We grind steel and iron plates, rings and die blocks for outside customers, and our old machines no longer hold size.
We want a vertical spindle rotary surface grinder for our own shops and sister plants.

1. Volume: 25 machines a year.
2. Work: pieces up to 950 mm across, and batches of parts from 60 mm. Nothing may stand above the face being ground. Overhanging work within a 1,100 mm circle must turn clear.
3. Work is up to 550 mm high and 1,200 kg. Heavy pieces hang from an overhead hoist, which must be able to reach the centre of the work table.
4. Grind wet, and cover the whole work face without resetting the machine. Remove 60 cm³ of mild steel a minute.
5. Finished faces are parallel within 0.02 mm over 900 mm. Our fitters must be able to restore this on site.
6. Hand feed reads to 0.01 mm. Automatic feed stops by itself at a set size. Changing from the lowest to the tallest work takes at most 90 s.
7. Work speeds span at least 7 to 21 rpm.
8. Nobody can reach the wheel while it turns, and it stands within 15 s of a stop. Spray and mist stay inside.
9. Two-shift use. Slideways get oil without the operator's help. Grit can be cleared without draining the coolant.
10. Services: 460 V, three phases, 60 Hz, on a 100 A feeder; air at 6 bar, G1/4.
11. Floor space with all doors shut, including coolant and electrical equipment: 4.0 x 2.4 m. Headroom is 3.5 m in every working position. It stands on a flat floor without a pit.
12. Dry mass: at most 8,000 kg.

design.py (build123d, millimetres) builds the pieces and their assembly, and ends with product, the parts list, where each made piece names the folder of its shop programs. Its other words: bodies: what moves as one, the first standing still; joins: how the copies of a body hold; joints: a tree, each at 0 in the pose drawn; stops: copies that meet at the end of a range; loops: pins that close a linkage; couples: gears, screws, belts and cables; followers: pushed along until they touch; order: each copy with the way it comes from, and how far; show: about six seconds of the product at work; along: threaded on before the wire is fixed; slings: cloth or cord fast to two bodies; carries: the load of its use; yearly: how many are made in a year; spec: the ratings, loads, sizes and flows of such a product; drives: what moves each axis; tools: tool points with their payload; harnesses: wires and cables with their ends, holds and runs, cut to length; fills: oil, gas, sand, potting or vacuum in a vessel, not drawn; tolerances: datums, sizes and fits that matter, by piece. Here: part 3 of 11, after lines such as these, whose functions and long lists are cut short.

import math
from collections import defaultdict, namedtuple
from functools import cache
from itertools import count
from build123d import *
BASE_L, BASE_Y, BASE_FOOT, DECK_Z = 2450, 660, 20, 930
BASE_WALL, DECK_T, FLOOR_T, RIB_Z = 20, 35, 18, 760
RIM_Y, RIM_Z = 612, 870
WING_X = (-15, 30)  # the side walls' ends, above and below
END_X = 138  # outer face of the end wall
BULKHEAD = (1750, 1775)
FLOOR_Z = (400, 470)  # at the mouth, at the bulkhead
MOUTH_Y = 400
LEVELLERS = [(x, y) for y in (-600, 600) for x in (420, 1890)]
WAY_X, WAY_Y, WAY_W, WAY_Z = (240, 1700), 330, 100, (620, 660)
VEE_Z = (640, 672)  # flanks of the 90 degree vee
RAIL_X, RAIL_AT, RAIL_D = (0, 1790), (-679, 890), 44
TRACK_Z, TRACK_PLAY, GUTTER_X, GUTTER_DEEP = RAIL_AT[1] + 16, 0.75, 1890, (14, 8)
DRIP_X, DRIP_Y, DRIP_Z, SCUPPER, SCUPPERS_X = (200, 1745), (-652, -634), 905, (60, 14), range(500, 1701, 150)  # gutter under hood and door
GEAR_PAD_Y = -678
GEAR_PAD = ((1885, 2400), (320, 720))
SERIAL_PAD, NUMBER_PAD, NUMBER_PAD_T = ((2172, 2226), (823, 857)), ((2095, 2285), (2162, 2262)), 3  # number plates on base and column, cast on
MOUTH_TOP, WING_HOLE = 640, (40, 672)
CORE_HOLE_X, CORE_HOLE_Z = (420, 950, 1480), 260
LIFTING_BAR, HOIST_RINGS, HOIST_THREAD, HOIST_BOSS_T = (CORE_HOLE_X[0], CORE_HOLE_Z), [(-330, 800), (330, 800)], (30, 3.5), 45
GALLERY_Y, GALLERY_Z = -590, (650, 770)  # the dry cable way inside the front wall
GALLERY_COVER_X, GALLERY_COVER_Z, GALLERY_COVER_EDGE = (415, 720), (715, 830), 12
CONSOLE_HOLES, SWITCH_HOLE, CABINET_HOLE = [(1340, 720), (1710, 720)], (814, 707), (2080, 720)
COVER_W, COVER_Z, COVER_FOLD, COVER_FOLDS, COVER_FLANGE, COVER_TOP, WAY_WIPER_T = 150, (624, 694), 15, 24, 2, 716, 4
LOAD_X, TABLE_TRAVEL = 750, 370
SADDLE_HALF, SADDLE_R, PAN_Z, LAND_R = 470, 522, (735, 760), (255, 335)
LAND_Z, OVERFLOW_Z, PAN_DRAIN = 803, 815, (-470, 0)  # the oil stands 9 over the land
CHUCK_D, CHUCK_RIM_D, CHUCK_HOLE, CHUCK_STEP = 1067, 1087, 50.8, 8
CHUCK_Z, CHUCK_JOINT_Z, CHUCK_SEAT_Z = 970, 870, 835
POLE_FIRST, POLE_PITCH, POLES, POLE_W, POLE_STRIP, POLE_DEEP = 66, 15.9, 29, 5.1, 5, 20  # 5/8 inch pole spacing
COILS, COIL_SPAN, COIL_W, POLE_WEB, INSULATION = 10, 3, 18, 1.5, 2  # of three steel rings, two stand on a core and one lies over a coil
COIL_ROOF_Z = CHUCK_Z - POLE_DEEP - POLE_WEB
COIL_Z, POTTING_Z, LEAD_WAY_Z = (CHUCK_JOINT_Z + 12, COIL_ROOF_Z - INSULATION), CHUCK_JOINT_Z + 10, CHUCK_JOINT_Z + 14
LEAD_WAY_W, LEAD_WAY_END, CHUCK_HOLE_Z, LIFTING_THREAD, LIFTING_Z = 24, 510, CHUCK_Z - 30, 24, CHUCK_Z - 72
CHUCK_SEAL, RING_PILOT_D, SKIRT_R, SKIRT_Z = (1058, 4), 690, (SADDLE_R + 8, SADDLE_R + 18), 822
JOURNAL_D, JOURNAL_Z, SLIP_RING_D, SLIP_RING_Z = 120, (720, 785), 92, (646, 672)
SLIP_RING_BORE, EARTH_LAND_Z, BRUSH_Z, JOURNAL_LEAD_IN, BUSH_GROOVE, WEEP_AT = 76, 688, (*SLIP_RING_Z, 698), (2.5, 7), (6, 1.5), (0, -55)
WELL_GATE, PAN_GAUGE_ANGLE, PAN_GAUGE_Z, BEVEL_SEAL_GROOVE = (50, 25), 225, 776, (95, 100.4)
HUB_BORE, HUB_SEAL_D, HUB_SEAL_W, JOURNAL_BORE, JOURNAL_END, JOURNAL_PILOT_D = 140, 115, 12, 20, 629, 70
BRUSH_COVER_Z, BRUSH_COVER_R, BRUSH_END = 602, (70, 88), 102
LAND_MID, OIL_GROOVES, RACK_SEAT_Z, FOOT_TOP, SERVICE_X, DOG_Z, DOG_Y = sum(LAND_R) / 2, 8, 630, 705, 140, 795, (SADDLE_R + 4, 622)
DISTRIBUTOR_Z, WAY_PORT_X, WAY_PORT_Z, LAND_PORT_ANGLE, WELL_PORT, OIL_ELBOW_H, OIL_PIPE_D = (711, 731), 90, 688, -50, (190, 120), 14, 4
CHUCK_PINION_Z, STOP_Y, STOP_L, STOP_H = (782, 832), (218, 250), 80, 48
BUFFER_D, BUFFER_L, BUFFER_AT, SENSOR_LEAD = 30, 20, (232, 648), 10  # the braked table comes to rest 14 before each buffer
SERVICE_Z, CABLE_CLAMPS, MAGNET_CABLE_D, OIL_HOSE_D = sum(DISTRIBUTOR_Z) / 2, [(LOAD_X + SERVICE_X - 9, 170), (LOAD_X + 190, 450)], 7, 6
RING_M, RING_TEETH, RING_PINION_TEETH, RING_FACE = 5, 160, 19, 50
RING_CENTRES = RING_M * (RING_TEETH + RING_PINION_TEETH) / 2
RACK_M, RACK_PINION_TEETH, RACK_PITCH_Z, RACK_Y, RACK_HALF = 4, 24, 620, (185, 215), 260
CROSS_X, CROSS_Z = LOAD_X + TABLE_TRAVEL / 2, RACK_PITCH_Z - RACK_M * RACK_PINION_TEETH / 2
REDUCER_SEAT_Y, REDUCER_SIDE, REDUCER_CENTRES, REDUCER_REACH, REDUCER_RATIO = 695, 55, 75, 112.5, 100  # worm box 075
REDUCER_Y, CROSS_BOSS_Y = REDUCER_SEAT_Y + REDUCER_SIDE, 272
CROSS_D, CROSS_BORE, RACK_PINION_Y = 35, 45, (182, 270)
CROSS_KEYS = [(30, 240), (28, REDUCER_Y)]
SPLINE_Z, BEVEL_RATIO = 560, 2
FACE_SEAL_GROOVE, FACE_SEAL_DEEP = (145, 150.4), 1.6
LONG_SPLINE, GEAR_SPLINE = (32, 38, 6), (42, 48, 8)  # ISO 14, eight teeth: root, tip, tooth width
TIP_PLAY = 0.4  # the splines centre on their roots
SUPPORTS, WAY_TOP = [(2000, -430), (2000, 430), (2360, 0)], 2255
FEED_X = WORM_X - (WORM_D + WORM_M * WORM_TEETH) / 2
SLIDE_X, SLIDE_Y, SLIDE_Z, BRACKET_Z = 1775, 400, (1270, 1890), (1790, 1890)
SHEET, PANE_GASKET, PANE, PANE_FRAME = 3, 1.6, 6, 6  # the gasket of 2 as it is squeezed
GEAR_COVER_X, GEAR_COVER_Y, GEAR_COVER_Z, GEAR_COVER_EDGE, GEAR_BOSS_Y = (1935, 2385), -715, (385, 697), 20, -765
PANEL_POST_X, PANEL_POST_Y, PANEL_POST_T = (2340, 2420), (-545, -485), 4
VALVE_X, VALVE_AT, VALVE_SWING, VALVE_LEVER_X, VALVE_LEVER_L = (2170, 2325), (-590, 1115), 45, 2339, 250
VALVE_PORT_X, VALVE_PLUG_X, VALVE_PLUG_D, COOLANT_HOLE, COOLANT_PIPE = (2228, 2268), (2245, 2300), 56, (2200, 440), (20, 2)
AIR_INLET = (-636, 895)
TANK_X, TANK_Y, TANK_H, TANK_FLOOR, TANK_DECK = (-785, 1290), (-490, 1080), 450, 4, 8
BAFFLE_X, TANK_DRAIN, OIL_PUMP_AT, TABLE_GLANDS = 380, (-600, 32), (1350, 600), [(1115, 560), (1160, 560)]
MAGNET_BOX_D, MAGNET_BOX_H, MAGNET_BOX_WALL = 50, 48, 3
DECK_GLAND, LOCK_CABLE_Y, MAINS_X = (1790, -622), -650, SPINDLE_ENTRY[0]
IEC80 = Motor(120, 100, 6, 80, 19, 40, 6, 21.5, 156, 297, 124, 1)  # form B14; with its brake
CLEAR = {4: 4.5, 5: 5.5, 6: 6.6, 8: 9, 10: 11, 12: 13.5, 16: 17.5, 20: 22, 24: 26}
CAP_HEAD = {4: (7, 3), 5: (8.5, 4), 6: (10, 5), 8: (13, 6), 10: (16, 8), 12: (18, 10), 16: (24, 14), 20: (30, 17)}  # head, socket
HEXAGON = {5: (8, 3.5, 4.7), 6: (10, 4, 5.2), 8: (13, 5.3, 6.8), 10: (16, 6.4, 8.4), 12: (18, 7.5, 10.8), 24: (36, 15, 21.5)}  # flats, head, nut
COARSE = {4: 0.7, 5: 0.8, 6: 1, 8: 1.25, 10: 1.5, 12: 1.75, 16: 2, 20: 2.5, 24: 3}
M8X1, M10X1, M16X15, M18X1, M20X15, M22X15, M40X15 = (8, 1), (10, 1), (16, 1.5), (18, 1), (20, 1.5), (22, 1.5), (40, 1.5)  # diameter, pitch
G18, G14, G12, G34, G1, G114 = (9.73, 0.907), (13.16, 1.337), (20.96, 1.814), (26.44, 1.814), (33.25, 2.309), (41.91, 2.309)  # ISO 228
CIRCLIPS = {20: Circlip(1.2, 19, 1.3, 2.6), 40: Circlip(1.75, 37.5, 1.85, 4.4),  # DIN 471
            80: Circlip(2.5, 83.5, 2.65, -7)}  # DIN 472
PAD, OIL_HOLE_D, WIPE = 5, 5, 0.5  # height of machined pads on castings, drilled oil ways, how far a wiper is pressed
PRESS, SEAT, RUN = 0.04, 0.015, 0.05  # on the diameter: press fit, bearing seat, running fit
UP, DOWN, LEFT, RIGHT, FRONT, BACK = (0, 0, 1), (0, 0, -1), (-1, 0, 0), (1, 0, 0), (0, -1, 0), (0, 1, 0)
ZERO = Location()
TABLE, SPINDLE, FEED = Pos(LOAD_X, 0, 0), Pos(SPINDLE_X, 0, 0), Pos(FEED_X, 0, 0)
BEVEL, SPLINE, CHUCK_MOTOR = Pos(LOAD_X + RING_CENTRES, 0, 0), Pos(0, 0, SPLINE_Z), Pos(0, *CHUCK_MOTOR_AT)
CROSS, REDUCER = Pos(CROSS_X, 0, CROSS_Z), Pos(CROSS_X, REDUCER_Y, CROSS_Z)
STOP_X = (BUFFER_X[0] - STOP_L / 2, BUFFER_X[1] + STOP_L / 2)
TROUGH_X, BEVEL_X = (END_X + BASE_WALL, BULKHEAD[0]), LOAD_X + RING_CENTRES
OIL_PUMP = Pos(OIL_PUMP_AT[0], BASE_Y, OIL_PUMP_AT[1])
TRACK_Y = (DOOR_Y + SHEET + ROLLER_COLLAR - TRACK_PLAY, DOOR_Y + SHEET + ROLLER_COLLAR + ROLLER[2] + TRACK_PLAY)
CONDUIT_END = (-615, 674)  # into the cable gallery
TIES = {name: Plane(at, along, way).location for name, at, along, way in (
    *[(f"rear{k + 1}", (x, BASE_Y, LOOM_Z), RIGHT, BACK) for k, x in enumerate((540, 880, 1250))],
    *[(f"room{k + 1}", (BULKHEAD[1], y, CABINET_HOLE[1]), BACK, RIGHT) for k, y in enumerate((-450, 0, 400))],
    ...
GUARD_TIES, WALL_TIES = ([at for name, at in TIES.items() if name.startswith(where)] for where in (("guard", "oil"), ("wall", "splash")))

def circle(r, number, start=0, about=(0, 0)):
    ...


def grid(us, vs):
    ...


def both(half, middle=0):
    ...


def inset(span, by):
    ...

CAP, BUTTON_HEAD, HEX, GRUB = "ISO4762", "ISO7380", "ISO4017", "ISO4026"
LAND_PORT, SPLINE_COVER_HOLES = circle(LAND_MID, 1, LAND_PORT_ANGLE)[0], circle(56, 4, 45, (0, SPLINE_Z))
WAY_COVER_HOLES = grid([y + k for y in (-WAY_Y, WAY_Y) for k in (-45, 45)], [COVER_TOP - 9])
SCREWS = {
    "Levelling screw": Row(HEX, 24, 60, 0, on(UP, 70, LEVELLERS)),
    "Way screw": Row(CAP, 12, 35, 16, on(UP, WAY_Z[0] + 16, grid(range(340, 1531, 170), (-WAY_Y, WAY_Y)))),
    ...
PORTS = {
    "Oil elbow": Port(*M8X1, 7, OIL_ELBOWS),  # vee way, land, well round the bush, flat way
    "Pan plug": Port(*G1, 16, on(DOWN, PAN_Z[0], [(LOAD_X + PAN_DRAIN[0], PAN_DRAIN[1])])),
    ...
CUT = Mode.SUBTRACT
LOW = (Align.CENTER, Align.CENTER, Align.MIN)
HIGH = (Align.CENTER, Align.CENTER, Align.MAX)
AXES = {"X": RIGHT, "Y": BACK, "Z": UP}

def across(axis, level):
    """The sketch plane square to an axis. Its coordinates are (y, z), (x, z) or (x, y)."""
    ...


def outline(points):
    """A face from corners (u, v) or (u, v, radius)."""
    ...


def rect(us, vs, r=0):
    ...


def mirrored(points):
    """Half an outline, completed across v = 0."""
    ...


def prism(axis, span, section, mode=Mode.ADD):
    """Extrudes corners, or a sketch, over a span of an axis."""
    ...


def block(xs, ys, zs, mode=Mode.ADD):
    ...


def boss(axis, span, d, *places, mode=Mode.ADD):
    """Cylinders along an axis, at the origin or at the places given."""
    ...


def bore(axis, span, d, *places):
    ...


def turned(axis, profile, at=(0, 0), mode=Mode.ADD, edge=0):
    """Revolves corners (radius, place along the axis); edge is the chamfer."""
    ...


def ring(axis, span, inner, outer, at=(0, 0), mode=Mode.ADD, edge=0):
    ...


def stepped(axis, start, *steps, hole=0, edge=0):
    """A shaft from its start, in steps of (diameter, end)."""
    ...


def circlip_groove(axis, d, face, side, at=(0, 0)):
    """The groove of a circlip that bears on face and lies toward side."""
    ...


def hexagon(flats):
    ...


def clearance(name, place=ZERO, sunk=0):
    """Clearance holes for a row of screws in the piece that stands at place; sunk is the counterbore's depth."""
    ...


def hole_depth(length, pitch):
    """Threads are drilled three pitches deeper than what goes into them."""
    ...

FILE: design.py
def tapped(*names, place=ZERO):
    """Tapped holes for rows of screws or fittings."""
    holes = []
    for name in names:
        row = SCREWS.get(name) or PORTS[name]
        grip, pitch = (row.grip, COARSE[row.d]) if name in SCREWS else (0, row.pitch)
        deep = hole_depth(row.length, pitch)
        hole = Solid.make_cylinder(row.d / 2, deep - grip, Plane.XY.offset(-deep))
        holes += [place.inverse() * seat * hole for seat in row.seats]
    add(holes, mode=CUT)


def tie_threads(where):
    row = SCREWS["Tie screw"]
    with Locations(*[at for name, at in TIES.items() if name.startswith(where)]):
        Cylinder(row.d / 2, hole_depth(row.length, COARSE[row.d]) - row.grip, align=HIGH, mode=CUT)


def tie_clearance():
    with Locations(*GUARD_TIES, *WALL_TIES):
        Cylinder(CLEAR[6] / 2, SHEET, align=HIGH, mode=CUT)


def gland_holes(name, wall, play=0):
    port = PORTS[name]
    with Locations(*port.seats):
        Cylinder((port.d + play) / 2, wall, align=HIGH, mode=CUT)


def drilled(ways, d):
    """Passages for oil or grease, each as (mouth, way in, depth)."""
    add([Solid.make_cylinder(d / 2, deep, Plane(mouth, z_dir=way)) for mouth, way, deep in ways], mode=CUT)


KEYS = {20: (6, 6, 3.5), 24: (8, 7, 4), 25: (8, 7, 4), 28: (8, 7, 4), 30: (8, 7, 4), 40: (12, 8, 5), 80: (22, 9, 5.5), 110: (28, 16, 10)}  # DIN 6885: wide, high, deep


def key_seat(axis, d, middle):
    """The floor of a keyway. Keys lie on top of level shafts, and toward +x on upright ones."""
    outward = Vector(RIGHT if axis == "Z" else UP)
    return Plane(Vector(AXES[axis]) * middle + outward * (d / 2 - KEYS[d][2]), AXES[axis], outward).location


def keyway(axis, d, middle, length):
    with BuildSketch(Plane(key_seat(axis, d, middle))) as slot:
        SlotOverall(length, KEYS[d][0])
    extrude(slot.sketch, KEYS[d][1], mode=CUT)


def eased_bore(axis, span, d, at=(0, 0), edge=1):
    """A bore with a lead-in at each end."""
    (start, end), r = span, d / 2
    turned(axis, [(0, start), (r + edge, start), (r, start + edge), (r, end - edge), (r + edge, end), (0, end)], at, CUT)


def keyed_bore(axis, span, d, edge=0):
    eased_bore(axis, span, d, edge=edge)
    with Locations(key_seat(axis, d, sum(span) / 2)):
        Box(span[1] - span[0], KEYS[d][0], KEYS[d][1] + 0.3, align=LOW, mode=CUT)


def gear(module, teeth, phase=0, backlash=0.2):
    """Involute teeth of 20 degrees, the middle of one at the angle phase. Pinions have the hob's fillet at their roots."""
    pitch = module * teeth / 2
    base, root, tip = pitch * math.cos(math.radians(20)), pitch - 1.25 * module, pitch + module
    involute = lambda r: math.tan(a := math.acos(min(base / r, 1))) - a
    half = lambda r: (math.pi * module / 2 - backlash) / (2 * pitch) + involute(pitch) - involute(r)
    spot = lambda r, k, side, out=0: Vector(r, 0).rotate(Axis.Z, phase + k * 360 / teeth + side * math.degrees(half(r) + out * module / r))
    foot = max(base, root)
    blend = [(0, 0.44), (0.11, 0.16), (0.3, 0.04)] if foot - root > 0.5 * module else [(0, 0)]  # over the root, off the flank; in modules
    radii, edges = [foot + (tip - foot) * f for f in (0, 0.12, 0.35, 0.65, 1)], []
    for k in range(teeth):
        for side in (-1, 1):
            edges.append(Edge.make_spline([spot(r, k, side) for r in radii]))
            if base > root:
                edges.append(Edge.make_spline([spot(root + up * module, k, side, out) for up, out in blend] + [spot(foot, k, side)]))
        edges += [Edge.make_three_point_arc(spot(tip, k, -1), spot(tip, k, 0), spot(tip, k, 1)),
                  Edge.make_three_point_arc(spot(root, k, 1, blend[0][1]), spot(root, k + 0.5, 0), spot(root, k + 1, -1, blend[0][1]))]
    return Face(Wire(edges))


def splines(root, tip, wide, play=0):
    with BuildSketch() as section:
        with PolarLocations(0, 4, angular_range=180):
            Rectangle(2 * tip, wide - play)
        Circle((tip - TIP_PLAY * bool(play)) / 2, mode=Mode.INTERSECT)
        Circle((root - play) / 2)
    return section.sketch


# ======== Standard parts ========
@cache
def make_screw(standard, d, length):
    with BuildPart() as screw:
        turned("Z", [(0, 0), (d / 2, 0), (d / 2, 0.6 - length), (d / 2 - 0.6, -length), (0, -length)])
        if standard == HEX:
            prism("Z", (0, HEXAGON[d][1]), hexagon(HEXAGON[d][0]))
        elif standard == GRUB:
            prism("Z", (-d / 2, 0), hexagon(d / 2), CUT)
        elif standard == CAP:
            r = CAP_HEAD[d][0] / 2
            turned("Z", [(0, 0), (r, 0), (r, 0.9 * d), (r - 0.1 * d, d), (0, d)])
            prism("Z", (0.45 * d, d), hexagon(CAP_HEAD[d][1]), CUT)
        else:
            turned("Z", [(0, 0), (0.875 * d, 0), (0.875 * d, 0.1 * d), (0.72 * d, 0.33 * d), (0.42 * d, 0.55 * d), (0, 0.55 * d)])
            prism("Z", (0.2 * d, d), hexagon(d / 2 + 1), CUT)
    return screw.part


def screws(*size):
    """All screws of one standard, diameter and length."""
    return [seat * make_screw(*size) for row in SCREWS.values() if row[:3] == size for seat in row.seats]


@cache
def make_nut(d, flats, high):
    with BuildPart() as nut:
        prism("Z", (0, high), hexagon(flats))
        bore("Z", (0, high), d)
    return nut.part


def nuts(seats, d, flats, high):
    return [seat * Pos(0, 0, -high) * make_nut(d, flats, high) for seat in seats]


@cache
def make_sleeve(inner, outer, length):
    """A plain bush, seal, washer or spacer, standing on z = 0."""
    with BuildPart() as sleeve:
        ring("Z", (0, length), inner, outer)
    return sleeve.part


@cache
def make_dowel(d, length):
    with BuildPart() as pin:
        stepped("Z", 0, (d, length), edge=d / 10)
    return pin.part


def make_spring_pin(d, length):
    """Slotted, about its middle."""
    with BuildPart() as pin:
        ring("Z", both(length / 2), 0.6 * d, d)
        block((0, d), both(0.3), both(length), CUT)
    return pin.part


@cache
def make_circlip(d):
    clip = CIRCLIPS[d]
    ears = [circle((clip.groove + 1.8 * clip.wide) / 2, 1, side * (20 if clip.wide > 0 else 17))[0] for side in (-1, 1)]
    with BuildPart() as circlip:
        ring("Z", (0, clip.thick), clip.groove, clip.groove + 2 * clip.wide)
        prism("Z", (0, clip.thick), [(0, 0), (d, -0.25 * d), (d, 0.25 * d)], CUT)
        boss("Z", (0, clip.thick), 1.5 * abs(clip.wide), *ears)
        bore("Z", (0, clip.thick), 2, *ears)
    return circlip.part


@cache
def make_lip_seal(d, outer, width, grip=0.2):
    """A radial shaft seal: its back on z = 0, its lip toward the oil."""
    r = d / 2 - grip
    wall = outer / 2 - r
    with BuildPart() as seal:
        turned("Z", [(r + wall * u, width * v) for u, v in ((0.15, 0), (1, 0), (1, 1), (0.75, 1), (0.75, 0.3), (0.4, 0.3), (0.4, 0.9), (0, 0.9), (0, 0.6))])
    return seal.part


def make_o_ring(inner, cord):
    with BuildPart() as seal:
        Torus((inner + cord) / 2, cord / 2)
    return seal.part


def fitted(name, fitting):
    return [seat * fitting for seat in PORTS[name].seats]


def make_plug(name, collar, socket):
    """DIN 908, with its sealing ring. Fittings stand on z = 0, their thread toward -z."""
    port = PORTS[name]
    with BuildPart() as plug:
        stepped("Z", -port.length, (port.d, 0), (collar, 5), edge=0.6)
        prism("Z", (-3, 5), hexagon(socket), CUT)
    return plug.part


def make_fitting(name, flats, way, *steps):
    """Thread, hexagon and a turned body, with a passage of the diameter way."""
    port = PORTS[name]
    with BuildPart() as fitting:
        stepped("Z", -port.length, (port.d, 0), *steps, hole=way, edge=0.6)
        prism("Z", (0, 5), outline(hexagon(flats)) - Face(Wire.make_circle(way / 2 + 0.5)))
    return fitting.part


def make_gland(name, cable):
    d = PORTS[name].d
    return make_fitting(name, d + 3, cable, (d - 1, 9), (d + 3, d + 1), (d - 2, d + 5))


def make_grease_nipple():
    """DIN 71412 A."""
    port = PORTS["Grease nipple"]
    with BuildPart() as nipple:
        stepped("Z", -port.length, (port.d, 0), edge=0.6)
        prism("Z", (0, 3), circle(9 / math.sqrt(3), 6, 30))
        turned("Z", [(0, 3), (3, 3), (2.45, 4.4), (2.45, 5.8), (3.25, 6.8), (3.25, 7.9), (1.6, 10.5), (0, 10.5)])
        bore("Z", (-port.length, 3), 2.5)
        bore("Z", (10, 10.5), 2)
    return nipple.part


def make_lock_nut(d, outer, high):
    with BuildPart() as nut:
        ring("Z", (0, high), d, outer)
        with PolarLocations(outer / 2, 4):
            Box(6, 8, high, align=LOW, mode=CUT)
    return nut.part


@cache
def make_key(d, length):
    with BuildPart() as key:
        with BuildSketch():
            SlotOverall(length, KEYS[d][0])
        extrude(amount=KEYS[d][1])
    return key.part


def make_inner_ring(d, outer, width):
    """Inner ring of a deep groove bearing, with its row of balls."""
    with BuildPart() as race:
        ring("Z", (0, width), d, d + 0.32 * (outer - d))
        with Locations((0, 0, width / 2)):
            Torus((d + outer) / 4, 0.145 * (outer - d))
    return race.part


def make_outer_ring(d, outer, width):
    """Its outer ring, with the two seals."""
    with BuildPart() as race:
        ring("Z", (0, width), d + 0.32 * (outer - d) + 0.1, outer)
        with Locations((0, 0, width / 2)):
            Torus((d + outer) / 4, 0.145 * (outer - d) + 0.05, mode=CUT)
    return race.part


@cache
def make_contact_outer(d, outer, width):
    """Outer ring of an angular contact bearing, its back on z = 0."""
    mean, ball = (d + outer) / 4, 0.29 * (outer - d)
    with BuildPart() as race:
        turned("Z", [(mean + 0.2 * ball, 0), (outer / 2, 0), (outer / 2, width), (mean + 0.47 * ball, width),
                     (mean + 0.47 * ball, width / 2), (mean + 0.2 * ball, width / 2)])
        with Locations((0, 0, width / 2)):
            Torus(mean, ball / 2 + 0.05, mode=CUT)
    return race.part


@cache
def make_contact_inner(d, outer, width):
    """Its inner ring, with cage and balls."""
    mean, ball = (d + outer) / 4, 0.29 * (outer - d)
    with BuildPart() as race:
        ring("Z", (0, width), d, 2 * mean - 0.6 * ball)
        ring("Z", both(0.43 * width, width / 2), 2 * mean - 0.24 * ball, 2 * mean + 0.24 * ball)
        with Locations((0, 0, width / 2)), PolarLocations(mean, int(5 * mean / ball)):
            Sphere(ball / 2)
    return race.part


@cache
def make_thrust_washer(d, outer, width):
    """The housing washer of a thrust ball bearing, on z = 0."""
    with BuildPart() as washer:
        ring("Z", (0, 0.3 * width), d + 2, outer)
        with Locations((0, 0, width / 2)):
            Torus((d + outer) / 4, width / 4 + 0.03, mode=CUT)
    return washer.part


@cache
def make_thrust_race(d, outer, width):
    """Its shaft washer, with the ring of balls."""
    with BuildPart() as race:
        ring("Z", (0.7 * width, width), d, outer - 1)
        with Locations((0, 0, width / 2)):
            Torus((d + outer) / 4, width / 4)
    return race.part


def motor_gland(size):
    """Where the cable leaves the terminal box."""
    return size.gland_side * 69, size.box - 20, -0.27 * size.body - 61


def make_motor(size):
    """The case of an IEC B14 motor: flange face on z = 0, shaft toward +z, terminal box toward +y."""
    front, back = -0.27 * size.body, 0.4 * size.body - size.length
    with BuildPart() as case:
        with BuildSketch(Plane.XY.offset(front)):
            Circle(size.body * 0.44)
            with PolarLocations(size.body * 0.45, 24):
                Rectangle(size.body * 0.1, size.body * 0.02)
        extrude(amount=back - front)
        turned("Z", [(0, back), (size.body / 2 + 1, back), (size.body / 2 + 1, -size.length, 8), (0, -size.length)])  # fan cowl
        stepped("Z", front, (size.flange, 0), (size.spigot, 3))
        block(both(49), (size.body * 0.4, size.box), (front - 110, front - 12))
        boss("X", (0, motor_gland(size)[0]), 22, motor_gland(size)[1:])
        bore("Z", (-2 * size.thread - 2, 0), size.thread, *circle(size.circle / 2, 4, 45))
        bore("Z", (back, 3), size.shaft + 0.2)
    return case.part


def make_motor_shaft(size):
    with BuildPart() as shaft:
        boss("Z", (0.4 * size.body - size.length + 1, size.reach), size.shaft)
        block(both(size.key / 2), (0, size.key_top - size.shaft / 2), (6, size.reach - 4))
    return shaft.part

# ======== Base and traverse ========
def base_casting():
    """The base with its machined faces, before it is bored and drilled."""
    inner, wet, cross = BASE_Y - BASE_WALL, TROUGH_X, (CROSS_X, CROSS_Z)
    with BuildPart() as base:
        prism("Z", (BASE_FOOT, DECK_Z), mirrored([(BULKHEAD[0], -BASE_Y), (BASE_L, -BASE_Y, 45)]))
        fillet(base.edges().group_by(Axis.Z)[-1], 16)
        prism("Y", both(BASE_Y), [(1805, BASE_FOOT), (1805, DECK_Z), (WING_X[0], DECK_Z), (WING_X[0], 850), (WING_X[1], 560), (WING_X[1], BASE_FOOT)])
        block((WING_X[0], END_X), both(inner), (0, RIM_Z), CUT)  # between the wings
        block((WING_X[0], END_X), both(RIM_Y), (0, DECK_Z), CUT)
        prism("Y", both(inner), [(wet[0], FLOOR_Z[0]), (wet[1], FLOOR_Z[1], 15), (wet[1], RIM_Z), (wet[0], RIM_Z)], CUT)  # trough
        prism("Z", (RIM_Z, DECK_Z), mirrored([(wet[0], -330), (440, -RIM_Y), (wet[1], -RIM_Y)]), CUT)
        prism("Y", both(inner), [(wet[0], 0), (wet[1], 0), (wet[1], FLOOR_Z[1] - FLOOR_T, 10), (wet[0], FLOOR_Z[0] - FLOOR_T, 10)], CUT)
        gutter = [(wet[1], DECK_Z), (wet[1], DECK_Z - GUTTER_DEEP[0]), (GUTTER_X, DECK_Z - GUTTER_DEEP[1], 5), (GUTTER_X, DECK_Z)]
        prism("Y", both(SLIDE_Y), gutter, CUT)  # leads what drips from the column back to the trough
        prism("X", DRIP_X, rect(DRIP_Y, (DRIP_Z, DECK_Z + 10), 4), CUT)  # takes what runs off hood and door, and drains through the rim into the trough
        for x in SCUPPERS_X:
            prism("Y", (sum(DRIP_Y) / 2, -RIM_Y), rect(both(SCUPPER[0] / 2, x), (DRIP_Z, DRIP_Z + SCUPPER[1]), 4), CUT)
        block((END_X, wet[0]), both(MOUTH_Y), (FLOOR_Z[0], MOUTH_TOP), CUT)  # drain mouth
        block((95, END_X), both(MOUTH_Y), (FLOOR_Z[0] - FLOOR_T, FLOOR_Z[0]))  # its lip
        prism("Z", (0, DECK_Z - DECK_T), rect((BULKHEAD[1], BASE_L - BASE_WALL), both(inner), 25), CUT)  # gearbox room
        for x, top in ((680, 412), (1220, 436)):  # cross ribs
            block(both(8, x), both(inner), (120, top))
        for y in both(WAY_Y):  # ribs under the ways, with drain ports and core holes
            block(wet, both(10, y), (120, WAY_Z[0] - 30))
            block(inset(WAY_X, -10), both(WAY_W / 2 + 5, y), (WAY_Z[0] - 32, WAY_Z[0]))
            for x, z in ((280, 412), (1400, 461)):
                prism("Y", both(10, y), rect(both(100, x), (z, 545), 25), CUT)
            bore("Y", both(10, y), 160, *grid(CORE_HOLE_X, [CORE_HOLE_Z]))
        for x in STOP_X:  # pads for the table's stops
            prism("X", both(STOP_L / 2 + 6, x), [(WAY_Y, WAY_Z[0]), (STOP_Y[0] - 1, WAY_Z[0]), (STOP_Y[0] - 1, WAY_Z[0] - 32, 8), (WAY_Y, WAY_Z[0] - 32)])
        for side in (-1, 1):  # eyes for a lifting bar
            boss("Y", (side * (inner - 15), side * inner), 130, LIFTING_BAR)
            bore("Y", (side * (inner - 15), side * BASE_Y), 70, LIFTING_BAR)
        boss("X", (BASE_L - HOIST_BOSS_T, BASE_L - BASE_WALL), 75, *HOIST_RINGS)
        low, high = GALLERY_Z
        prism("X", wet, [(-inner, low - 14), (GALLERY_Y + 14, low - 14, 20), (GALLERY_Y + 14, high + 4, 20), (-inner, high + 30)])
        prism("X", (wet[0], BULKHEAD[1]), rect((-inner, GALLERY_Y), GALLERY_Z, 12), CUT)
        bore("Y", (-BASE_Y, -inner), 56, *CONSOLE_HOLES)
        bore("Y", (-BASE_Y, -inner), 32, SWITCH_HOLE)
        draw_hole = rect(inset(GALLERY_COVER_X, 2 * GALLERY_COVER_EDGE), (GALLERY_COVER_Z[0] + GALLERY_COVER_EDGE, high - 4), 10)
        prism("Y", (-BASE_Y, BASE_WALL - inner), draw_hole, CUT)  # the cables are drawn in here
        bore("Y", (inner, BASE_Y), 100, CABINET_HOLE)
        bore("Y", (inner, BASE_Y), 60, COOLANT_HOLE)
        bore("Z", (DECK_Z - DECK_T, DECK_Z), 42, (VALVE_PORT_X[1], VALVE_AT[0]))
        bore("Z", (DECK_Z - DECK_T, DECK_Z), 44, (sum(PANEL_POST_X) / 2, sum(PANEL_POST_Y) / 2))
        for _, y in SUPPORTS[:2]:
            block((BULKHEAD[1], BASE_L - BASE_WALL), both(9, y), (RIB_Z, DECK_Z - DECK_T))
        boss("Z", (850, DECK_Z - DECK_T), 110, *SUPPORTS)
        bore("Z", (DECK_Z - DECK_T, DECK_Z), 120, (FEED_X, 0))
        for x, y in LEVELLERS:
            side = math.copysign(1, y)
            block(both(85, x), (side * 525, side * inner), (BASE_FOOT, 168))
            prism("Y", (side * 543, side * BASE_Y), rect(both(67, x), (60, 150), 10), CUT)
        prism("Y", (GEAR_PAD_Y, -BASE_Y), rect(*GEAR_PAD, 20))
        prism("Y", (-BASE_Y - NUMBER_PAD_T, -BASE_Y), rect(*SERIAL_PAD, 3))
        prism("Y", (GEAR_PAD_Y, -inner), rect(inset(GEAR_COVER_X, 40), inset(GEAR_COVER_Z, 40), 25), CUT)
        prism("X", (BASE_L - BASE_WALL, BASE_L), rect(both(230), (255, 745), 30), CUT)  # for the gearbox
        boss("Y", (CROSS_BOSS_Y, inner), 80, cross)  # tunnel for the cross shaft
        boss("Y", (REDUCER_SEAT_Y - 70, REDUCER_SEAT_Y), 145, cross)
        bore("Y", (CROSS_BOSS_Y, REDUCER_SEAT_Y), CROSS_BORE - 11, cross)
        bore("X", BULKHEAD, 78, (0, SPLINE_Z))
    return base.part


BASE_THREADS = ("Levelling screw", "Way screw", "Stop screw", "Gear case screw", "Gear cover screw", "End cover screw", "Column bolt", "Strike screw",
                "End guard screw", "Guard foot screw", "Console screw", "Switch box screw", "Panel post screw", "Tank screw", "Cabinet screw", "Transformer screw",
                "Grating screw", "Way cover screw", "Spline boot screw", "Oil pump screw", "Table sensor", "Magnet gland", "Oil hose gland", "Tie screw",
                "Pipe clip screw", "Gallery cover screw", "Frame earth screw", "Gear oil gauge")


def make_base():
    with BuildPart() as base:
        add(base_casting())
        bore("X", BULKHEAD, 90, (0, SPLINE_Z))
        bore("Y", (CROSS_BOSS_Y, REDUCER_SEAT_Y), CROSS_BORE, (CROSS_X, CROSS_Z))
        bore("Y", (REDUCER_SEAT_Y - 6, REDUCER_SEAT_Y), 95, (CROSS_X, CROSS_Z))  # spigot of worm box 075
        bore("X", (WING_X[0], WING_X[0] + 27), 16, AIR_INLET)  # M16, for the air filter's stud
        bore("X", (BASE_L - HOIST_BOSS_T, BASE_L), HOIST_THREAD[0], *HOIST_RINGS)  # M30: the column's end is lifted by two hoist rings
        bore("X", (END_X, TROUGH_X[0]), M20X15[0], CONDUIT_END)
        bore("Z", (DECK_Z - DECK_T, DECK_Z), M16X15[0], DECK_GLAND)
        bore("Y", (BASE_Y - BASE_WALL, BASE_Y), M16X15[0], *TABLE_GLANDS)
        bore("Y", (-BASE_Y, BASE_WALL - BASE_Y), 14, WING_HOLE)
        clearance("Rail screw")
        clearance("Reducer screw")
        tapped(*BASE_THREADS)
    return base.part


def make_drain_grating():
    face, foot = (END_X - SHEET, END_X), FLOOR_Z[0] + 4
    half = [(foot, -MOUTH_Y), (TANK_H + 8, -MOUTH_Y, 3), (TANK_H + 8, -MOUTH_Y - 40, 6), (MOUTH_TOP + 18, -MOUTH_Y - 40, 6)]
    with BuildPart() as grating:
        prism("X", face, [(y, z, *r) for z, y, *r in mirrored(half)])
        with BuildSketch(across("X", face[0])) as slots:
            with Locations((0, (foot + MOUTH_TOP) / 2)), GridLocations(20, 116, 39, 2):
                SlotOverall(108, 10, rotation=90)
        extrude(slots.sketch, SHEET, mode=CUT)
        clearance("Grating screw")
    return grating.part


def pleats(span, crest, root, folds):
    """The zigzag of a concertina between its flanges, as (place along it, crest or root)."""
    start, end = inset(span, COVER_FLANGE)
    return [(start + (end - start) * k / (2 * folds), crest if k % 2 else root) for k in range(2 * folds + 1)]


@cache
def make_way_cover(span):
    half, (foot, top) = COVER_W / 2, COVER_Z
    with BuildPart() as cover:
        for wall, mode in ((0, Mode.ADD), (2.5, CUT)):
            folds = [across("X", x) * outline(rect(both(half - by), (foot, top - by))) for x, by in pleats(span, wall, COVER_FOLD - 2.5 + wall, COVER_FOLDS)]
            loft(folds, ruled=True, mode=mode)
        for x in (span[0], span[1] - COVER_FLANGE):
            prism("X", (x, x + COVER_FLANGE), rect(both(half), (foot, COVER_TOP)))
            block((x, x + COVER_FLANGE), both(half - COVER_FOLD), (foot, top - COVER_FOLD), CUT)
        bore("X", span, CLEAR[6], *[(y - WAY_Y, z) for y, z in WAY_COVER_HOLES[2:]])
    return cover.part


def make_levelling_pad():
    with BuildPart() as pad:
        turned("Z", [(0, 0), (55, 0), (55, 10), (45, 16), (12.5, 16), (12.5, 10), (0, 10)], edge=1)
    return pad.part


def make_flat_way():
    with BuildPart() as way:
        block(WAY_X, both(WAY_W / 2, WAY_Y), WAY_Z)
        clearance("Way screw", sunk=40)
    return way.part


def vee(top):
    """The section of the vee way, cut off at top."""
    front, back = both(WAY_W / 2, -WAY_Y)
    rise = top - VEE_Z[0]
    return [(front, WAY_Z[0]), (back, WAY_Z[0]), (back, VEE_Z[0]), (back - rise, top), (front + rise, top), (front, VEE_Z[0])]


def make_vee_way():
    with BuildPart() as way:
        prism("X", WAY_X, vee(VEE_Z[1]))
        clearance("Way screw", sunk=40)
    return way.part


def make_flat_wiper():
    with BuildPart() as wiper:
        prism("X", (0, WAY_WIPER_T), rect(both(COVER_W / 2 - 10, WAY_Y), (WAY_Z[1] - WIPE, COVER_TOP), 2))
        bore("X", (0, WAY_WIPER_T), CLEAR[6], *WAY_COVER_HOLES)
    return wiper.part


def make_vee_wiper():
    with BuildPart() as wiper:
        prism("X", (0, WAY_WIPER_T), rect(both(COVER_W / 2 - 10, -WAY_Y), (VEE_Z[0] + 4, COVER_TOP), 2))
        prism("X", (0, WAY_WIPER_T), [(y, z - WIPE) for y, z in vee(VEE_Z[1])], CUT)
        bore("X", (0, WAY_WIPER_T), CLEAR[6], *WAY_COVER_HOLES)
    return wiper.part


def make_table_stop():  # takes a buffer in either end
    with BuildPart() as table_stop:
        block(both(STOP_L / 2), STOP_Y, (WAY_Z[0], WAY_Z[0] + STOP_H))
        clearance("Stop screw", Pos(STOP_X[0], 0, 0), sunk=11)
        for x in STOP_X:
            tapped("Table buffer", place=Pos(x, 0, 0))
    return table_stop.part


def make_table_buffer():  # meets the end of the rack's seat
    stud = PORTS["Table buffer"]
    with BuildPart() as buffer:
        stepped("Z", -stud.length, (stud.d, 0), (BUFFER_D, BUFFER_L), edge=1)
    return buffer.part


def make_door_rail():
    with BuildPart() as rail:
        boss("X", RAIL_X, RAIL_D, RAIL_AT)
        block(RAIL_X, (-BASE_Y, 0), (0, DECK_Z), CUT)  # the flat that lies on the base
        block(RAIL_X, TRACK_Y, (TRACK_Z, DECK_Z), CUT)  # the rollers' track keeps the door from swinging out
        tapped("Rail screw")
    return rail.part


def make_cross_shaft():
    with BuildPart() as shaft:
        stepped("Y", RACK_PINION_Y[0] + 1, (30 - RUN, RACK_PINION_Y[1]), (CROSS_D - RUN, REDUCER_Y - 60), (28 - RUN, REDUCER_Y + 59), edge=1)
        for d, y in CROSS_KEYS:
            keyway("Y", d, y, 40)
        tapped("Cross shaft screw", place=CROSS)
    return shaft.part


def make_rack_pinion():
    with BuildPart() as pinion:
        prism("Y", inset(RACK_Y, -3), gear(RACK_M, RACK_PINION_TEETH, 90))
        stepped("Y", RACK_Y[1], (55, RACK_PINION_Y[1]), edge=1)
        keyed_bore("Y", RACK_PINION_Y, 30, edge=1)
    return pinion.part


def make_reducer_case():
    """Worm box 075, about its output shaft."""
    flange = -REDUCER_REACH
    with BuildPart() as case:
        block(both(86), both(28), (-86, 119))
        block(both(86), both(54), (-86, -76))
        block((-60, 86), both(54), (109, 119))
        boss("Y", both(REDUCER_SIDE), 140)
        boss("Y", both(REDUCER_SIDE + 3), 95)
        boss("X", (flange, -80), 44, (0, REDUCER_CENTRES))
        boss("X", (flange, flange + 10), IEC80.flange, (0, REDUCER_CENTRES))
        bore("X", (flange, flange + 5), IEC80.spigot, (0, REDUCER_CENTRES))
        bore("X", (flange, 80), 32.2, (0, REDUCER_CENTRES))
        bore("Y", both(60), 45.2)
        bore("Y", both(12.1), 122)
        clearance("Traverse motor screw", REDUCER)
        tapped("Reducer screw", place=REDUCER)
    return case.part


def make_reducer_output():
    with BuildPart() as shaft:
        boss("Y", both(60), 45)
        boss("Y", both(12), 117.5)  # worm wheel
        keyed_bore("Y", both(60), 28)
    return shaft.part


def make_reducer_worm():
    socket = (6 - REDUCER_REACH, IEC80.reach + 1 - REDUCER_REACH)
    with BuildPart() as worm:
        boss("X", (socket[0], 79.8), 32, (0, REDUCER_CENTRES))
        bore("X", socket, IEC80.shaft, (0, REDUCER_CENTRES))
        block(socket, both(IEC80.key / 2), (REDUCER_CENTRES, REDUCER_CENTRES + 12.3), CUT)
    return worm.part


def make_end_cover():
    with BuildPart() as cover:
        face = (BASE_L, BASE_L + SHEET)
        prism("X", face, rect(both(270), (220, 780), 20))
        for z in range(280, 461, 20):  # air for the chuck motor
            prism("X", face, rect((-20, 220), both(3, z), 2.5), CUT)
        clearance("End cover screw")
    return cover.part


def make_gallery_cover():
    with BuildPart() as cover:
        prism("Y", (-BASE_Y - SHEET, -BASE_Y), rect(GALLERY_COVER_X, GALLERY_COVER_Z, 5))
        clearance("Gallery cover screw")
    return cover.part


def make_rating_plate():
    with BuildPart() as plate:
        prism("Y", (-BASE_Y - 1.5, -BASE_Y), rect((2238, 2388), (805, 880), 8))
    return plate.part


# ======== Saddle and chuck, about the chuck's axis ========
def saddle_casting():
    """The pan, in which the ring gear dips, and the well inside the land are one oil bath, which stands over the land and the centre bush."""
    length = both(SADDLE_HALF)
    with BuildPart() as saddle:
        turned("Z", [(HUB_BORE / 2, JOURNAL_Z[0]), (110, JOURNAL_Z[0]), (110, PAN_Z[0]), (SADDLE_R, PAN_Z[0]), (SADDLE_R, 830), (SADDLE_R - 16, 830),
                     (SADDLE_R - 16, PAN_Z[1], 5), (LAND_R[1] - 20, PAN_Z[1], 8), (LAND_R[1] - 20, LAND_Z - 30), (LAND_R[1], LAND_Z - 14), (LAND_R[1], LAND_Z),
                     (LAND_R[0], LAND_Z), (LAND_R[0], LAND_Z - 14), (LAND_R[0] + 20, LAND_Z - 30), (LAND_R[0] + 20, PAN_Z[1], 8),
                     (100, PAN_Z[1], 8), (100, JOURNAL_Z[1]), (HUB_BORE / 2, JOURNAL_Z[1])])  # oil pan, bearing land and hub
        for x in both(LAND_MID):  # gates between pan and well
            prism("X", both(42, x), rect(both(WELL_GATE[0] / 2), (PAN_Z[1], PAN_Z[1] + WELL_GATE[1]), 8), CUT)
        for y, sole in ((-WAY_Y, VEE_Z[0] + 4), (WAY_Y, WAY_Z[1])):
            block(length, both(65, y), (sole, FOOT_TOP))
            block(inset(length, 8), both(20, y), (FOOT_TOP, PAN_Z[0] + 10))
            for x in both(SADDLE_HALF - 12):  # pads for the way covers
                block(both(12, x), both(65, y), (FOOT_TOP, COVER_TOP + 2))
        prism("X", length, vee(VEE_Z[1] + 4), CUT)
        for x in both(LAND_MID):
            block(both(10, x), both(WAY_Y), (680, PAN_Z[0]))
        block(both(RACK_HALF), (RACK_Y[1], RACK_Y[1] + 30), (RACK_SEAT_Z, FOOT_TOP))  # seat of the rack
        block(inset(both(RACK_HALF), 8), (RACK_Y[1] + 6, RACK_Y[1] + 30), (FOOT_TOP, PAN_Z[0]))
        block(both(16, WAY_PORT_X), (RACK_Y[1], WAY_Y), (WAY_PORT_Z - 16, FOOT_TOP))  # carries the oil across to the flat way
        prism("Y", (RACK_Y[1], WAY_Y + 20), rect(both(30, SERVICE_X), (FOOT_TOP, PAN_Z[0]), 8), CUT)  # for the magnet cable and the oil hose
        prism("Z", (DISTRIBUTOR_Z[1], PAN_Z[0]), rect((SERVICE_X - 22, SERVICE_X + 14), both(48), 6))
        boss("Y", (SADDLE_R - 26, DOG_Y[0]), 40, (0, DOG_Z))
        bore("Z", PAN_Z, 72, (RING_CENTRES, 0))
    return saddle.part


SADDLE_THREADS = ("Rack screw", "Bevel box screw", "Brush cover screw", "Way wiper screw", "Distributor screw", "Cable clamp screw", "Oil elbow", "Pan plug",
                  "Pan oil gauge")
CROSS_GROOVE_Y = both(WAY_W / 2 - 8, WAY_Y)
OIL_WAYS = [  # drilled: mouth, way, depth
    ((WAY_PORT_X, RACK_Y[1], WAY_PORT_Z), BACK, CROSS_GROOVE_Y[0] - RACK_Y[1] + 7), ((WAY_PORT_X, CROSS_GROOVE_Y[0] + 4, WAY_Z[1]), UP, WAY_PORT_Z - WAY_Z[1]),
    ((WAY_PORT_X, 65 - WAY_Y, WAY_PORT_Z), FRONT, 69), ((WAY_PORT_X, -WAY_Y, VEE_Z[1] + 4), UP, WAY_PORT_Z - VEE_Z[1] - 4),
    ((*LAND_PORT, PAN_Z[0]), UP, LAND_Z - PAN_Z[0]), ((*WELL_PORT, PAN_Z[0]), UP, PAN_Z[1] - PAN_Z[0]),
    ((-SADDLE_R, 0, OVERFLOW_Z), RIGHT, 20)]  # the last is the pan's overflow
OIL_WAY_D, OIL_GROOVE_W, OIL_GROOVE_DEEP, LAND_GROOVE_L = 6, 8, 2, LAND_R[1] - LAND_R[0] + 12
WAY_GROOVES = [rect(both(SADDLE_HALF - 40), both(OIL_GROOVE_W / 2, WAY_Y), 3), rect(both(OIL_GROOVE_W / 2, WAY_PORT_X), CROSS_GROOVE_Y, 3)]


def make_saddle():
    with BuildPart() as saddle:
        add(saddle_casting())
        bore("Z", PAN_Z, 80, (RING_CENTRES, 0))
        bore("Z", PAN_Z, G1[0], PAN_DRAIN)  # G1
        with BuildSketch(Plane.XY.offset(LAND_Z)) as grooves:  # open to the bath at both ends; the pads are scraped to a lead-in beside them
            with PolarLocations(LAND_MID, OIL_GROOVES, LAND_PORT_ANGLE):
                SlotOverall(LAND_GROOVE_L, OIL_GROOVE_W)
        extrude(grooves.sketch, -OIL_GROOVE_DEEP, mode=CUT)
        for groove in WAY_GROOVES:
            prism("Z", (WAY_Z[1], WAY_Z[1] + OIL_GROOVE_DEEP), groove, CUT)
        add([Solid.make_cylinder(OIL_WAY_D / 2, deep, Plane(mouth, z_dir=way)) for mouth, way, deep in OIL_WAYS], mode=CUT)
        bore("Y", (DOG_Y[0] - 22, DOG_Y[0]), 12, (0, DOG_Z))  # M12
        tapped(*SADDLE_THREADS, place=TABLE)
    return saddle.part


def make_pan_gauge():
    """An elbow with a sight tube, which stands up beside the chuck; the bath is filled under its cap."""
    reach = 44
    with BuildPart() as gauge:
        add(make_fitting("Pan oil gauge", 27, 14, (22, reach)))
        turned("X", [(0, -14), (15, -14), (15, 70), (17, 70), (17, 84, 3), (0, 84)], (0, reach))
        bore("X", (-9, 76), 24, (0, reach))
        bore("Z", (0, reach), 14)
    return gauge.part


def make_table_dog():  # the target of the two end sensors
    with BuildPart() as dog:
        stepped("Y", DOG_Y[0] - 16, (12, DOG_Y[0] - 4), (9.4, DOG_Y[0]), (24, DOG_Y[1]), edge=1)  # M12
        for side in (-1, 1):
            block(both(12), (DOG_Y[0] + 30, DOG_Y[0] + 50), (side * 10.5, side * 12), CUT)  # spanner flats
    return dog.part


def make_proximity_switch():
    with BuildPart() as sensor:
        stepped("Z", -PORTS["Table sensor"].length, (M18X1[0], 20), (16, 32), (12, 44), edge=0.6)
    return sensor.part


def make_cable_clamp():
    with BuildPart() as clamp:
        prism("Z", (PAN_Z[0] - 24, PAN_Z[0]), rect(both(17), both(10), 4))
        bore("Y", both(10), MAGNET_CABLE_D, (-9, SERVICE_Z))
        bore("Y", both(10), OIL_HOSE_D, (9, SERVICE_Z))
        clearance("Cable clamp screw", Pos(*CABLE_CLAMPS[0], 0))
    return clamp.part


def make_magnet_socket():
    """A round terminal box on a hollow stud; its screwed lid carries the socket and three terminals."""
    wall, top, stud = MAGNET_BOX_WALL, MAGNET_BOX_H, PORTS["Magnet socket"]
    with BuildPart() as box:
        stepped("Z", -stud.length, (stud.d, 0), (MAGNET_BOX_D, top - 10), (MAGNET_BOX_D + 4, top), (12, top + 18), edge=0.6)
        bore("Z", (-stud.length, wall), 11)
        bore("Z", (wall, top - wall), MAGNET_BOX_D - 2 * wall)
        bore("Z", (top + 8, top + 18), 9)
    return box.part


def make_oil_pump():
    """On the rear wall: tank, gear pump under its hood, filler cap and gauge; an outlet at the left and one on top."""
    with BuildPart() as pump:
        prism("Z", (0, 150), rect(both(100), (4, 140), 16))
        prism("Z", (150, 174), rect(both(102), (0, 140), 6))
        prism("Y", (0, 4), rect(both(120), (150, 174), 4))
        prism("Z", (174, 270), rect((-60, 40), (10, 125), 10))
        boss("Z", (174, 200), 44, (72, 95))
        boss("Y", (125, 140), 42, (-10, 230))
        boss("X", (-102, 79), 14, (40, 182))
        boss("Z", (174, 190), 13, (72, 40))
        clearance("Oil pump screw", OIL_PUMP)
    return pump.part


OIL_OUTLETS = [(SERVICE_X + 22, y, SERVICE_Z) for y in (-30, -10, 10, 30)]


def make_oil_distributor():
    outlets = [p[1:] for p in OIL_OUTLETS]
    with BuildPart() as unit:
        block((SERVICE_X - 18, SERVICE_X + 10), both(45), DISTRIBUTOR_Z)
        boss("X", (SERVICE_X, OIL_OUTLETS[0][0]), 11, *outlets)
        boss("Y", (45, 62), 13, (SERVICE_X, SERVICE_Z))
        bore("X", (OIL_OUTLETS[0][0] - 9, OIL_OUTLETS[0][0]), OIL_PIPE_D, *outlets)
        bore("X", (SERVICE_X, OIL_OUTLETS[0][0]), 2.5, *outlets)
        bore("Y", (-34, 62), 4, (SERVICE_X, SERVICE_Z))
        clearance("Distributor screw", TABLE)
    return unit.part


def make_oil_elbow():
    with BuildPart() as elbow:
        stepped("Z", -PORTS["Oil elbow"].length, (M8X1[0], 0), (11, OIL_ELBOW_H + 6))
        prism("X", (0, 17), circle(5.8, 6, 0, (0, OIL_ELBOW_H)))
        bore("X", (8, 17), OIL_PIPE_D, (0, OIL_ELBOW_H))
        bore("X", (0, 8), 2.5, (0, OIL_ELBOW_H))
        bore("Z", (-8, OIL_ELBOW_H + 2), 3)
    return elbow.part


RACK_GAPS = [CROSS_X - LOAD_X + k * math.pi * RACK_M for k in range(-34, 6)]


def make_rack():
    flank = math.tan(math.radians(20))
    tip, root, half = RACK_PITCH_Z - RACK_M, RACK_PITCH_Z + 1.25 * RACK_M, math.pi * RACK_M / 4 + 0.1
    teeth = []
    for x in RACK_GAPS:
        teeth += [(x + s * (half - (z - RACK_PITCH_Z) * flank), z) for s, z in ((-1, tip), (-1, root), (1, root), (1, tip))]
    with BuildPart() as rack:
        prism("Y", RACK_Y, [(-RACK_HALF, tip), *teeth, (RACK_HALF, tip), (RACK_HALF, 666), (-RACK_HALF, 666)])
        clearance("Rack screw", TABLE)
    return rack.part


def make_centre_bush():
    with BuildPart() as bush:
        ring("Z", (JOURNAL_Z[0] + HUB_SEAL_W + 2, JOURNAL_Z[1]), JOURNAL_D, HUB_BORE + 2 * PRESS, edge=1.5)
        block((0, JOURNAL_D / 2 + BUSH_GROOVE[1]), both(BUSH_GROOVE[0] / 2), JOURNAL_Z, CUT)  # oil groove, open to the bath
    return bush.part


def brush_cover_blank():
    top, floor = JOURNAL_Z[0], BRUSH_COVER_Z + 8
    inner, outer = BRUSH_COVER_R
    with BuildPart() as cover:
        turned("Z", [(0, BRUSH_COVER_Z), (outer, BRUSH_COVER_Z, 6), (outer, top - 8), (110, top - 8), (110, top), (inner, top), (inner, floor, 3), (0, floor)], edge=0.5)
    return cover.part


def make_brush_cover():
    top = JOURNAL_Z[0]
    with BuildPart() as cover:
        add(brush_cover_blank())
        bore("Y", (60, BRUSH_COVER_R[1]), M16X15[0], *grid([0], BRUSH_Z))  # for the brush holders
        bore("Z", (BRUSH_COVER_Z, BRUSH_COVER_Z + 8), OIL_HOLE_D, WEEP_AT)  # drains what passes the hub's seal
        ring("Z", (top - FACE_SEAL_DEEP, top), *FACE_SEAL_GROOVE, mode=CUT)
        clearance("Brush cover screw", TABLE)
    return cover.part


def make_brush():
    with BuildPart() as brush:
        stepped("Y", SLIP_RING_D / 2, (8, 56), (M16X15[0], BRUSH_COVER_R[1]), (20, BRUSH_END))
    return brush.part


def make_bevel_case():
    with BuildPart() as case:
        prism("Z", both(70, SPLINE_Z), rect(both(70), both(70), 12))
        stepped("Z", SPLINE_Z + 70, (100, PAN_Z[0]), (80, PAN_Z[1] + 10))
        prism("Z", (PAN_Z[0] - SCREWS["Bevel box screw"].grip, PAN_Z[0]), rect(both(58), both(113), 15))
        prism("Z", (SPLINE_Z - 45, SPLINE_Z + 42.1), rect(both(62.1), both(62.1), 8), CUT)
        bore("X", both(70), 50.2, (0, SPLINE_Z))
        bore("Z", (SPLINE_Z, PAN_Z[1] + 10), 40.2)
        ring("Z", (PAN_Z[0] - FACE_SEAL_DEEP, PAN_Z[0]), *BEVEL_SEAL_GROOVE, mode=CUT)
        clearance("Bevel box screw", BEVEL)
        bore("X", both(70), 6, *SPLINE_COVER_HOLES)
    return case.part


def make_bevel_output():
    with BuildPart() as shaft:
        turned("Z", [(r, SPLINE_Z + z) for r, z in ((0, 26), (51.5, 26), (61.5, 31), (56, 42), (0, 42))])  # bevel wheel
        stepped("Z", SPLINE_Z + 42, (40, PAN_Z[1] + 11), (48, CHUCK_PINION_Z[0]), (40 - RUN, CHUCK_PINION_Z[1] - 1))
        circlip_groove("Z", 40, CHUCK_PINION_Z[1] - 7, 1)
        add(key_seat("Z", 40, CHUCK_PINION_Z[0] + 21) * make_key(40, 40))
    return shaft.part


def make_bevel_sleeve():
    with BuildPart() as sleeve:
        boss("X", both(80), 50)
        turned("X", [(0, 52), (26, 52), (31, 62), (0, 62)])  # bevel pinion
        prism("X", both(80), splines(*LONG_SPLINE), CUT)
    return sleeve.part


def make_chuck_pinion():
    foot, top = CHUCK_PINION_Z
    with BuildPart() as pinion:
        prism("Z", CHUCK_PINION_Z, gear(RING_M, RING_PINION_TEETH))
        keyed_bore("Z", CHUCK_PINION_Z, 40, edge=1)
        bore("Z", (top - 7, top), 58)  # for the circlip
    return pinion.part


SPLINE_TUBE_X, SPLINE_BOOT_X = (BEVEL_X - 70 - SHEET - 410, BEVEL_X - 70 - SHEET), (BEVEL_X + 70, TROUGH_X[1])


def make_spline_tube():  # takes the splined shaft's free end as the table runs in
    with BuildPart() as tube:
        ring("X", SPLINE_TUBE_X, 56, 60)
    return tube.part


def make_spline_tube_flange():
    face = (SPLINE_TUBE_X[1], SPLINE_TUBE_X[1] + SHEET)
    with BuildPart() as flange:
        prism("X", face, rect(both(52), both(52), 10))
        bore("X", face, 54)
        clearance("Spline tube screw", SPLINE)
    return flange.part


def make_spline_tube_end():
    with BuildPart() as end:
        boss("X", (SPLINE_TUBE_X[0] - SHEET, SPLINE_TUBE_X[0]), 66)
    return end.part


def make_spline_boot():
    span = SPLINE_BOOT_X
    with BuildPart() as boot:
        turned("X", [(r, x) for x, r in pleats(span, 46, 29.5, 18) + pleats(span, 43.5, 27, 18)[::-1]])
        for x in (span[0], span[1] - COVER_FLANGE):
            prism("X", (x, x + COVER_FLANGE), rect(both(52), both(52), 10))
            bore("X", (x, x + COVER_FLANGE), 54)
        clearance("Spline boot screw", SPLINE)
    return boot.part


COIL_GROOVES = [both(COIL_W / 2, POLE_FIRST + (COIL_SPAN * k + 0.5) * POLE_PITCH) for k in range(COILS)]
POLE_GROOVES = [both(POLE_W / 2, POLE_FIRST + k * POLE_PITCH) for k in range(POLES)]
SEAL_GROOVE = ((CHUCK_SEAL[0] / 2 - 0.7, CHUCK_SEAL[0] / 2 + CHUCK_SEAL[1] + 0.7), (CHUCK_JOINT_Z, CHUCK_JOINT_Z + 0.8 * CHUCK_SEAL[1]))
LEAD_SLOT_Y, CROSSOVER = (COIL_GROOVES[0][0] + 1, COIL_GROOVES[-1][1] - 1), 4
LEAD_SLOT = rect(both(LEAD_WAY_W / 2), LEAD_SLOT_Y, 10)
LEAD_WAY = rect(both(LEAD_WAY_W / 2), (-LEAD_WAY_W / 2, LEAD_WAY_END), 8)


def make_chuck_body():
    """One watertight piece of soft steel. Under two of every three pole rings is a thin web, which saturates, so the flux goes through the work."""
    face, rim, hole = CHUCK_D / 2, CHUCK_RIM_D / 2, CHUCK_HOLE / 2
    profile = [(0, CHUCK_HOLE_Z), (hole, CHUCK_HOLE_Z), (hole, CHUCK_Z)]
    for a, b in POLE_GROOVES:
        profile += [(a, CHUCK_Z), (a, CHUCK_Z - POLE_DEEP), (b, CHUCK_Z - POLE_DEEP), (b, CHUCK_Z)]
    profile += [(face, CHUCK_Z), (face, CHUCK_Z - CHUCK_STEP), (rim, CHUCK_Z - CHUCK_STEP), (rim, CHUCK_JOINT_Z)]
    for (a, b), top in [(SEAL_GROOVE[0], SEAL_GROOVE[1][1])] + [(span, COIL_ROOF_Z) for span in COIL_GROOVES[::-1]]:
        profile += [(b, CHUCK_JOINT_Z), (b, top), (a, top), (a, CHUCK_JOINT_Z)]
    with BuildPart() as body:
        turned("Z", profile + [(0, CHUCK_JOINT_Z)])
        prism("Z", (CHUCK_JOINT_Z, LEAD_WAY_Z), LEAD_WAY, CUT)
        prism("Z", (LEAD_WAY_Z, COIL_ROOF_Z), LEAD_SLOT, CUT)  # lets the resin run from groove to groove
        bore("Z", (LIFTING_Z, CHUCK_HOLE_Z), LIFTING_THREAD)  # M24, for an eye bolt
        tapped("Chuck screw", place=TABLE)
    return body.part

def make_chuck_potting():
    with BuildPart() as resin:
        prism("Z", (POTTING_Z, LEAD_WAY_Z), LEAD_WAY)
        prism("Z", (LEAD_WAY_Z, COIL_Z[1]), LEAD_SLOT)
        for span in COIL_GROOVES:
            turned("Z", rect(span, (POTTING_Z, COIL_Z[1])))
        add(make_chuck_winding(), mode=CUT)
    return resin.part


def make_pole_ring(k):
    """Brass separator k, counted from the centre."""
    with BuildPart() as hoop:
        turned("Z", rect(both(POLE_STRIP / 2, POLE_FIRST + (k - 1) * POLE_PITCH), (CHUCK_Z - POLE_DEEP, CHUCK_Z)))
    return hoop.part


def make_coil_liner():  # insulates the coils from the roofs of their grooves; its rings hang together along the lead way
    with BuildPart() as liner:
        for span in COIL_GROOVES:
            turned("Z", rect(inset(span, 0.3), (COIL_Z[1], COIL_ROOF_Z)))
        block(inset(both(LEAD_WAY_W / 2), 2), LEAD_SLOT_Y, (COIL_Z[1], COIL_ROOF_Z))
    return liner.part
